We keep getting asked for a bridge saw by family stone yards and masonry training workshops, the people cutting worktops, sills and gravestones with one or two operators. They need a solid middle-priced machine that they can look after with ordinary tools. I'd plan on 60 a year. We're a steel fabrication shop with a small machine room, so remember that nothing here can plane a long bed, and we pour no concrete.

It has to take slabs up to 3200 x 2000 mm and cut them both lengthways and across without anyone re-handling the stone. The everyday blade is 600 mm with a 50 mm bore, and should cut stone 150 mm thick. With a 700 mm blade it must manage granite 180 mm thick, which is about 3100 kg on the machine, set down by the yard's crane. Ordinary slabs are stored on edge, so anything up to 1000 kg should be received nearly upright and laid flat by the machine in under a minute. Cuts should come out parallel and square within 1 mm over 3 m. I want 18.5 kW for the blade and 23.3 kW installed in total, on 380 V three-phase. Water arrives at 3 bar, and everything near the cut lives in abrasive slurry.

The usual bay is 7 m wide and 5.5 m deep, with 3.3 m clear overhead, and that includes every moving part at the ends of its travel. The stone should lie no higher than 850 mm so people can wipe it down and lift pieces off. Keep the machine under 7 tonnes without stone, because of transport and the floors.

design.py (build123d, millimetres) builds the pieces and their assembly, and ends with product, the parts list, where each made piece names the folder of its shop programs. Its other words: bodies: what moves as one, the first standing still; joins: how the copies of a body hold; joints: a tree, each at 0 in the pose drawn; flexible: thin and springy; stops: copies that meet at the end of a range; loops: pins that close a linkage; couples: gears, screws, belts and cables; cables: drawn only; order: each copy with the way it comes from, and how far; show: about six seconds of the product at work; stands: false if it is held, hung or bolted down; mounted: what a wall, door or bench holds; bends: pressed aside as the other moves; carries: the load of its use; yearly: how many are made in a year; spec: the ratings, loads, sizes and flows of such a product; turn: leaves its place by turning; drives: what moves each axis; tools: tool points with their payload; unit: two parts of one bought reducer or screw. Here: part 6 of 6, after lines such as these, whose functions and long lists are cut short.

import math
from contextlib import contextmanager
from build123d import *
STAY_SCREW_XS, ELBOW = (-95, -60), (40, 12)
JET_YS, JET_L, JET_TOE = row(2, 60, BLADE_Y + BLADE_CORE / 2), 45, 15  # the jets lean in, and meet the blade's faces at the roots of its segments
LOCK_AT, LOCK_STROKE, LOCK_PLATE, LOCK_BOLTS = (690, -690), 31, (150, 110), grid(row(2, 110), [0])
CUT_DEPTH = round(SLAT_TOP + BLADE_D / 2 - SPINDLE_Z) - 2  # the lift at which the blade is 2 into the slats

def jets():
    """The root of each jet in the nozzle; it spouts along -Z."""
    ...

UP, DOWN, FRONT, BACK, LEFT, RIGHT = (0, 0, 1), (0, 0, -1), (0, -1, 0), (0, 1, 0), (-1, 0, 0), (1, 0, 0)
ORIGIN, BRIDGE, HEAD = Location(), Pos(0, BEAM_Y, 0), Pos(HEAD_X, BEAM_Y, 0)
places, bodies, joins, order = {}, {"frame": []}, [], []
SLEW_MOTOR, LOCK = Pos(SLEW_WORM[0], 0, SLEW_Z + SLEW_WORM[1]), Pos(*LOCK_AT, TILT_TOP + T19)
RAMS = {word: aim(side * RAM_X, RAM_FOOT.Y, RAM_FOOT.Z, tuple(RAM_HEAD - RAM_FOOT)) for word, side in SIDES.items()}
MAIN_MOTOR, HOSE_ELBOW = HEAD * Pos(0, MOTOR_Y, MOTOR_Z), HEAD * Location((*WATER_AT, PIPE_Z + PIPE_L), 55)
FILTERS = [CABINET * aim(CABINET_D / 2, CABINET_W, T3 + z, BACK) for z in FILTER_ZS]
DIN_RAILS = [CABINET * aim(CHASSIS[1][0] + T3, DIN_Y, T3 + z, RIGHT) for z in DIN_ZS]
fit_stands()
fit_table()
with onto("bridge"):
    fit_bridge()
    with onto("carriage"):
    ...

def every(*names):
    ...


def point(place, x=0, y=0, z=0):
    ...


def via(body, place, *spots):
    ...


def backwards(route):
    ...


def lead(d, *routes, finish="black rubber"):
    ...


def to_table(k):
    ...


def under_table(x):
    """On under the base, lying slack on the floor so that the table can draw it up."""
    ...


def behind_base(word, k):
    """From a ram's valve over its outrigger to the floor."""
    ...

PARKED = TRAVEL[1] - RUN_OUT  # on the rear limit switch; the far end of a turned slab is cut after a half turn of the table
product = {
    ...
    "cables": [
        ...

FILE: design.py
        lead(5, via("bridge", DIN_RAILS[0], (190, 0, 22, RIGHT)), via("bridge", FILTERS[0], (-40, -40, -45, UP))),
        *[lead(12, to_table(k), via("frame", ORIGIN, (1130 + 25 * k, 800, 6, FRONT)), via("right barrel", RAMS["right"], (25, 62, 90 + 40 * k, LEFT))) for k in (0, 1)],  # tilt oil
        *[lead(12, behind_base("right", k), backwards(behind_base("left", k))) for k in (0, 1)],
        *[lead(12, to_table(2 + k), under_table(560 - 25 * k), via("tilt frame", ORIGIN, (580 - 25 * k, -540, 300, UP)),
               via("tilt frame", LOCK, (-24, 24, 24 + 24 * k, (1, -1, 0)))) for k in (0, 1)],  # lock oil
        *[lead(12, to_table(4 + k), under_table(450 - 25 * k), via("tilt frame", ORIGIN, (450 - 25 * k, -400, 330, BACK), (450 - 25 * k, 60, 350, BACK)),
               via("tilt frame", SLEW_MOTOR, (40, 240 - 35 * k, 0, LEFT))) for k in (0, 1)],  # slew oil
    ],
    "order": order,
    "show": [
        {"move": {"feed": -1200, "travel": 450, "spindle": 360}, "seconds": 1},
        {"move": {"lift": CUT_DEPTH + 4, "spindle": 1080}, "seconds": 0.6},
        {"move": {"feed": 1500, "spindle": 3240}, "seconds": 2, "steady": True},
        {"move": {"lift": 0, "spindle": 3600}, "seconds": 0.5},
        {"move": {"feed": 0, "travel": PARKED, "lock": -LOCK_STROKE}, "seconds": 1.2},
        {"move": {"turn": 90}, "seconds": 1},
        {"move": {"turn": 0}, "seconds": 0.8},
        {"move": {"lock": 0}, "seconds": 0.2},
        {"move": {"tilt": 80}, "seconds": 1.3},
        {"move": {"tilt": 0}, "seconds": 1},
        {"move": {"travel": 0}, "seconds": 0.8},
    ],
    "stands": False,
    "mounted": every("Anchor lug", "Stand end", "Stand skirt", "Sole plate", "Power pack"),  # wedged level, anchored and grouted; grout and anchors aren't drawn
    "spec": {"grams": 6000000, "volts": 380, "watts": 23300,
             "flows": [{"of": "water", "bar": 3, "in": point(HOSE_ELBOW, ELBOW[0] - 5, 0, ELBOW[1]), "out": point(places["Twin nozzle"][0] * jets()[0], z=5 - JET_L),
                        "open": {"water": 0}, "shut": {"water": 90}, "bore": 6}]},
}
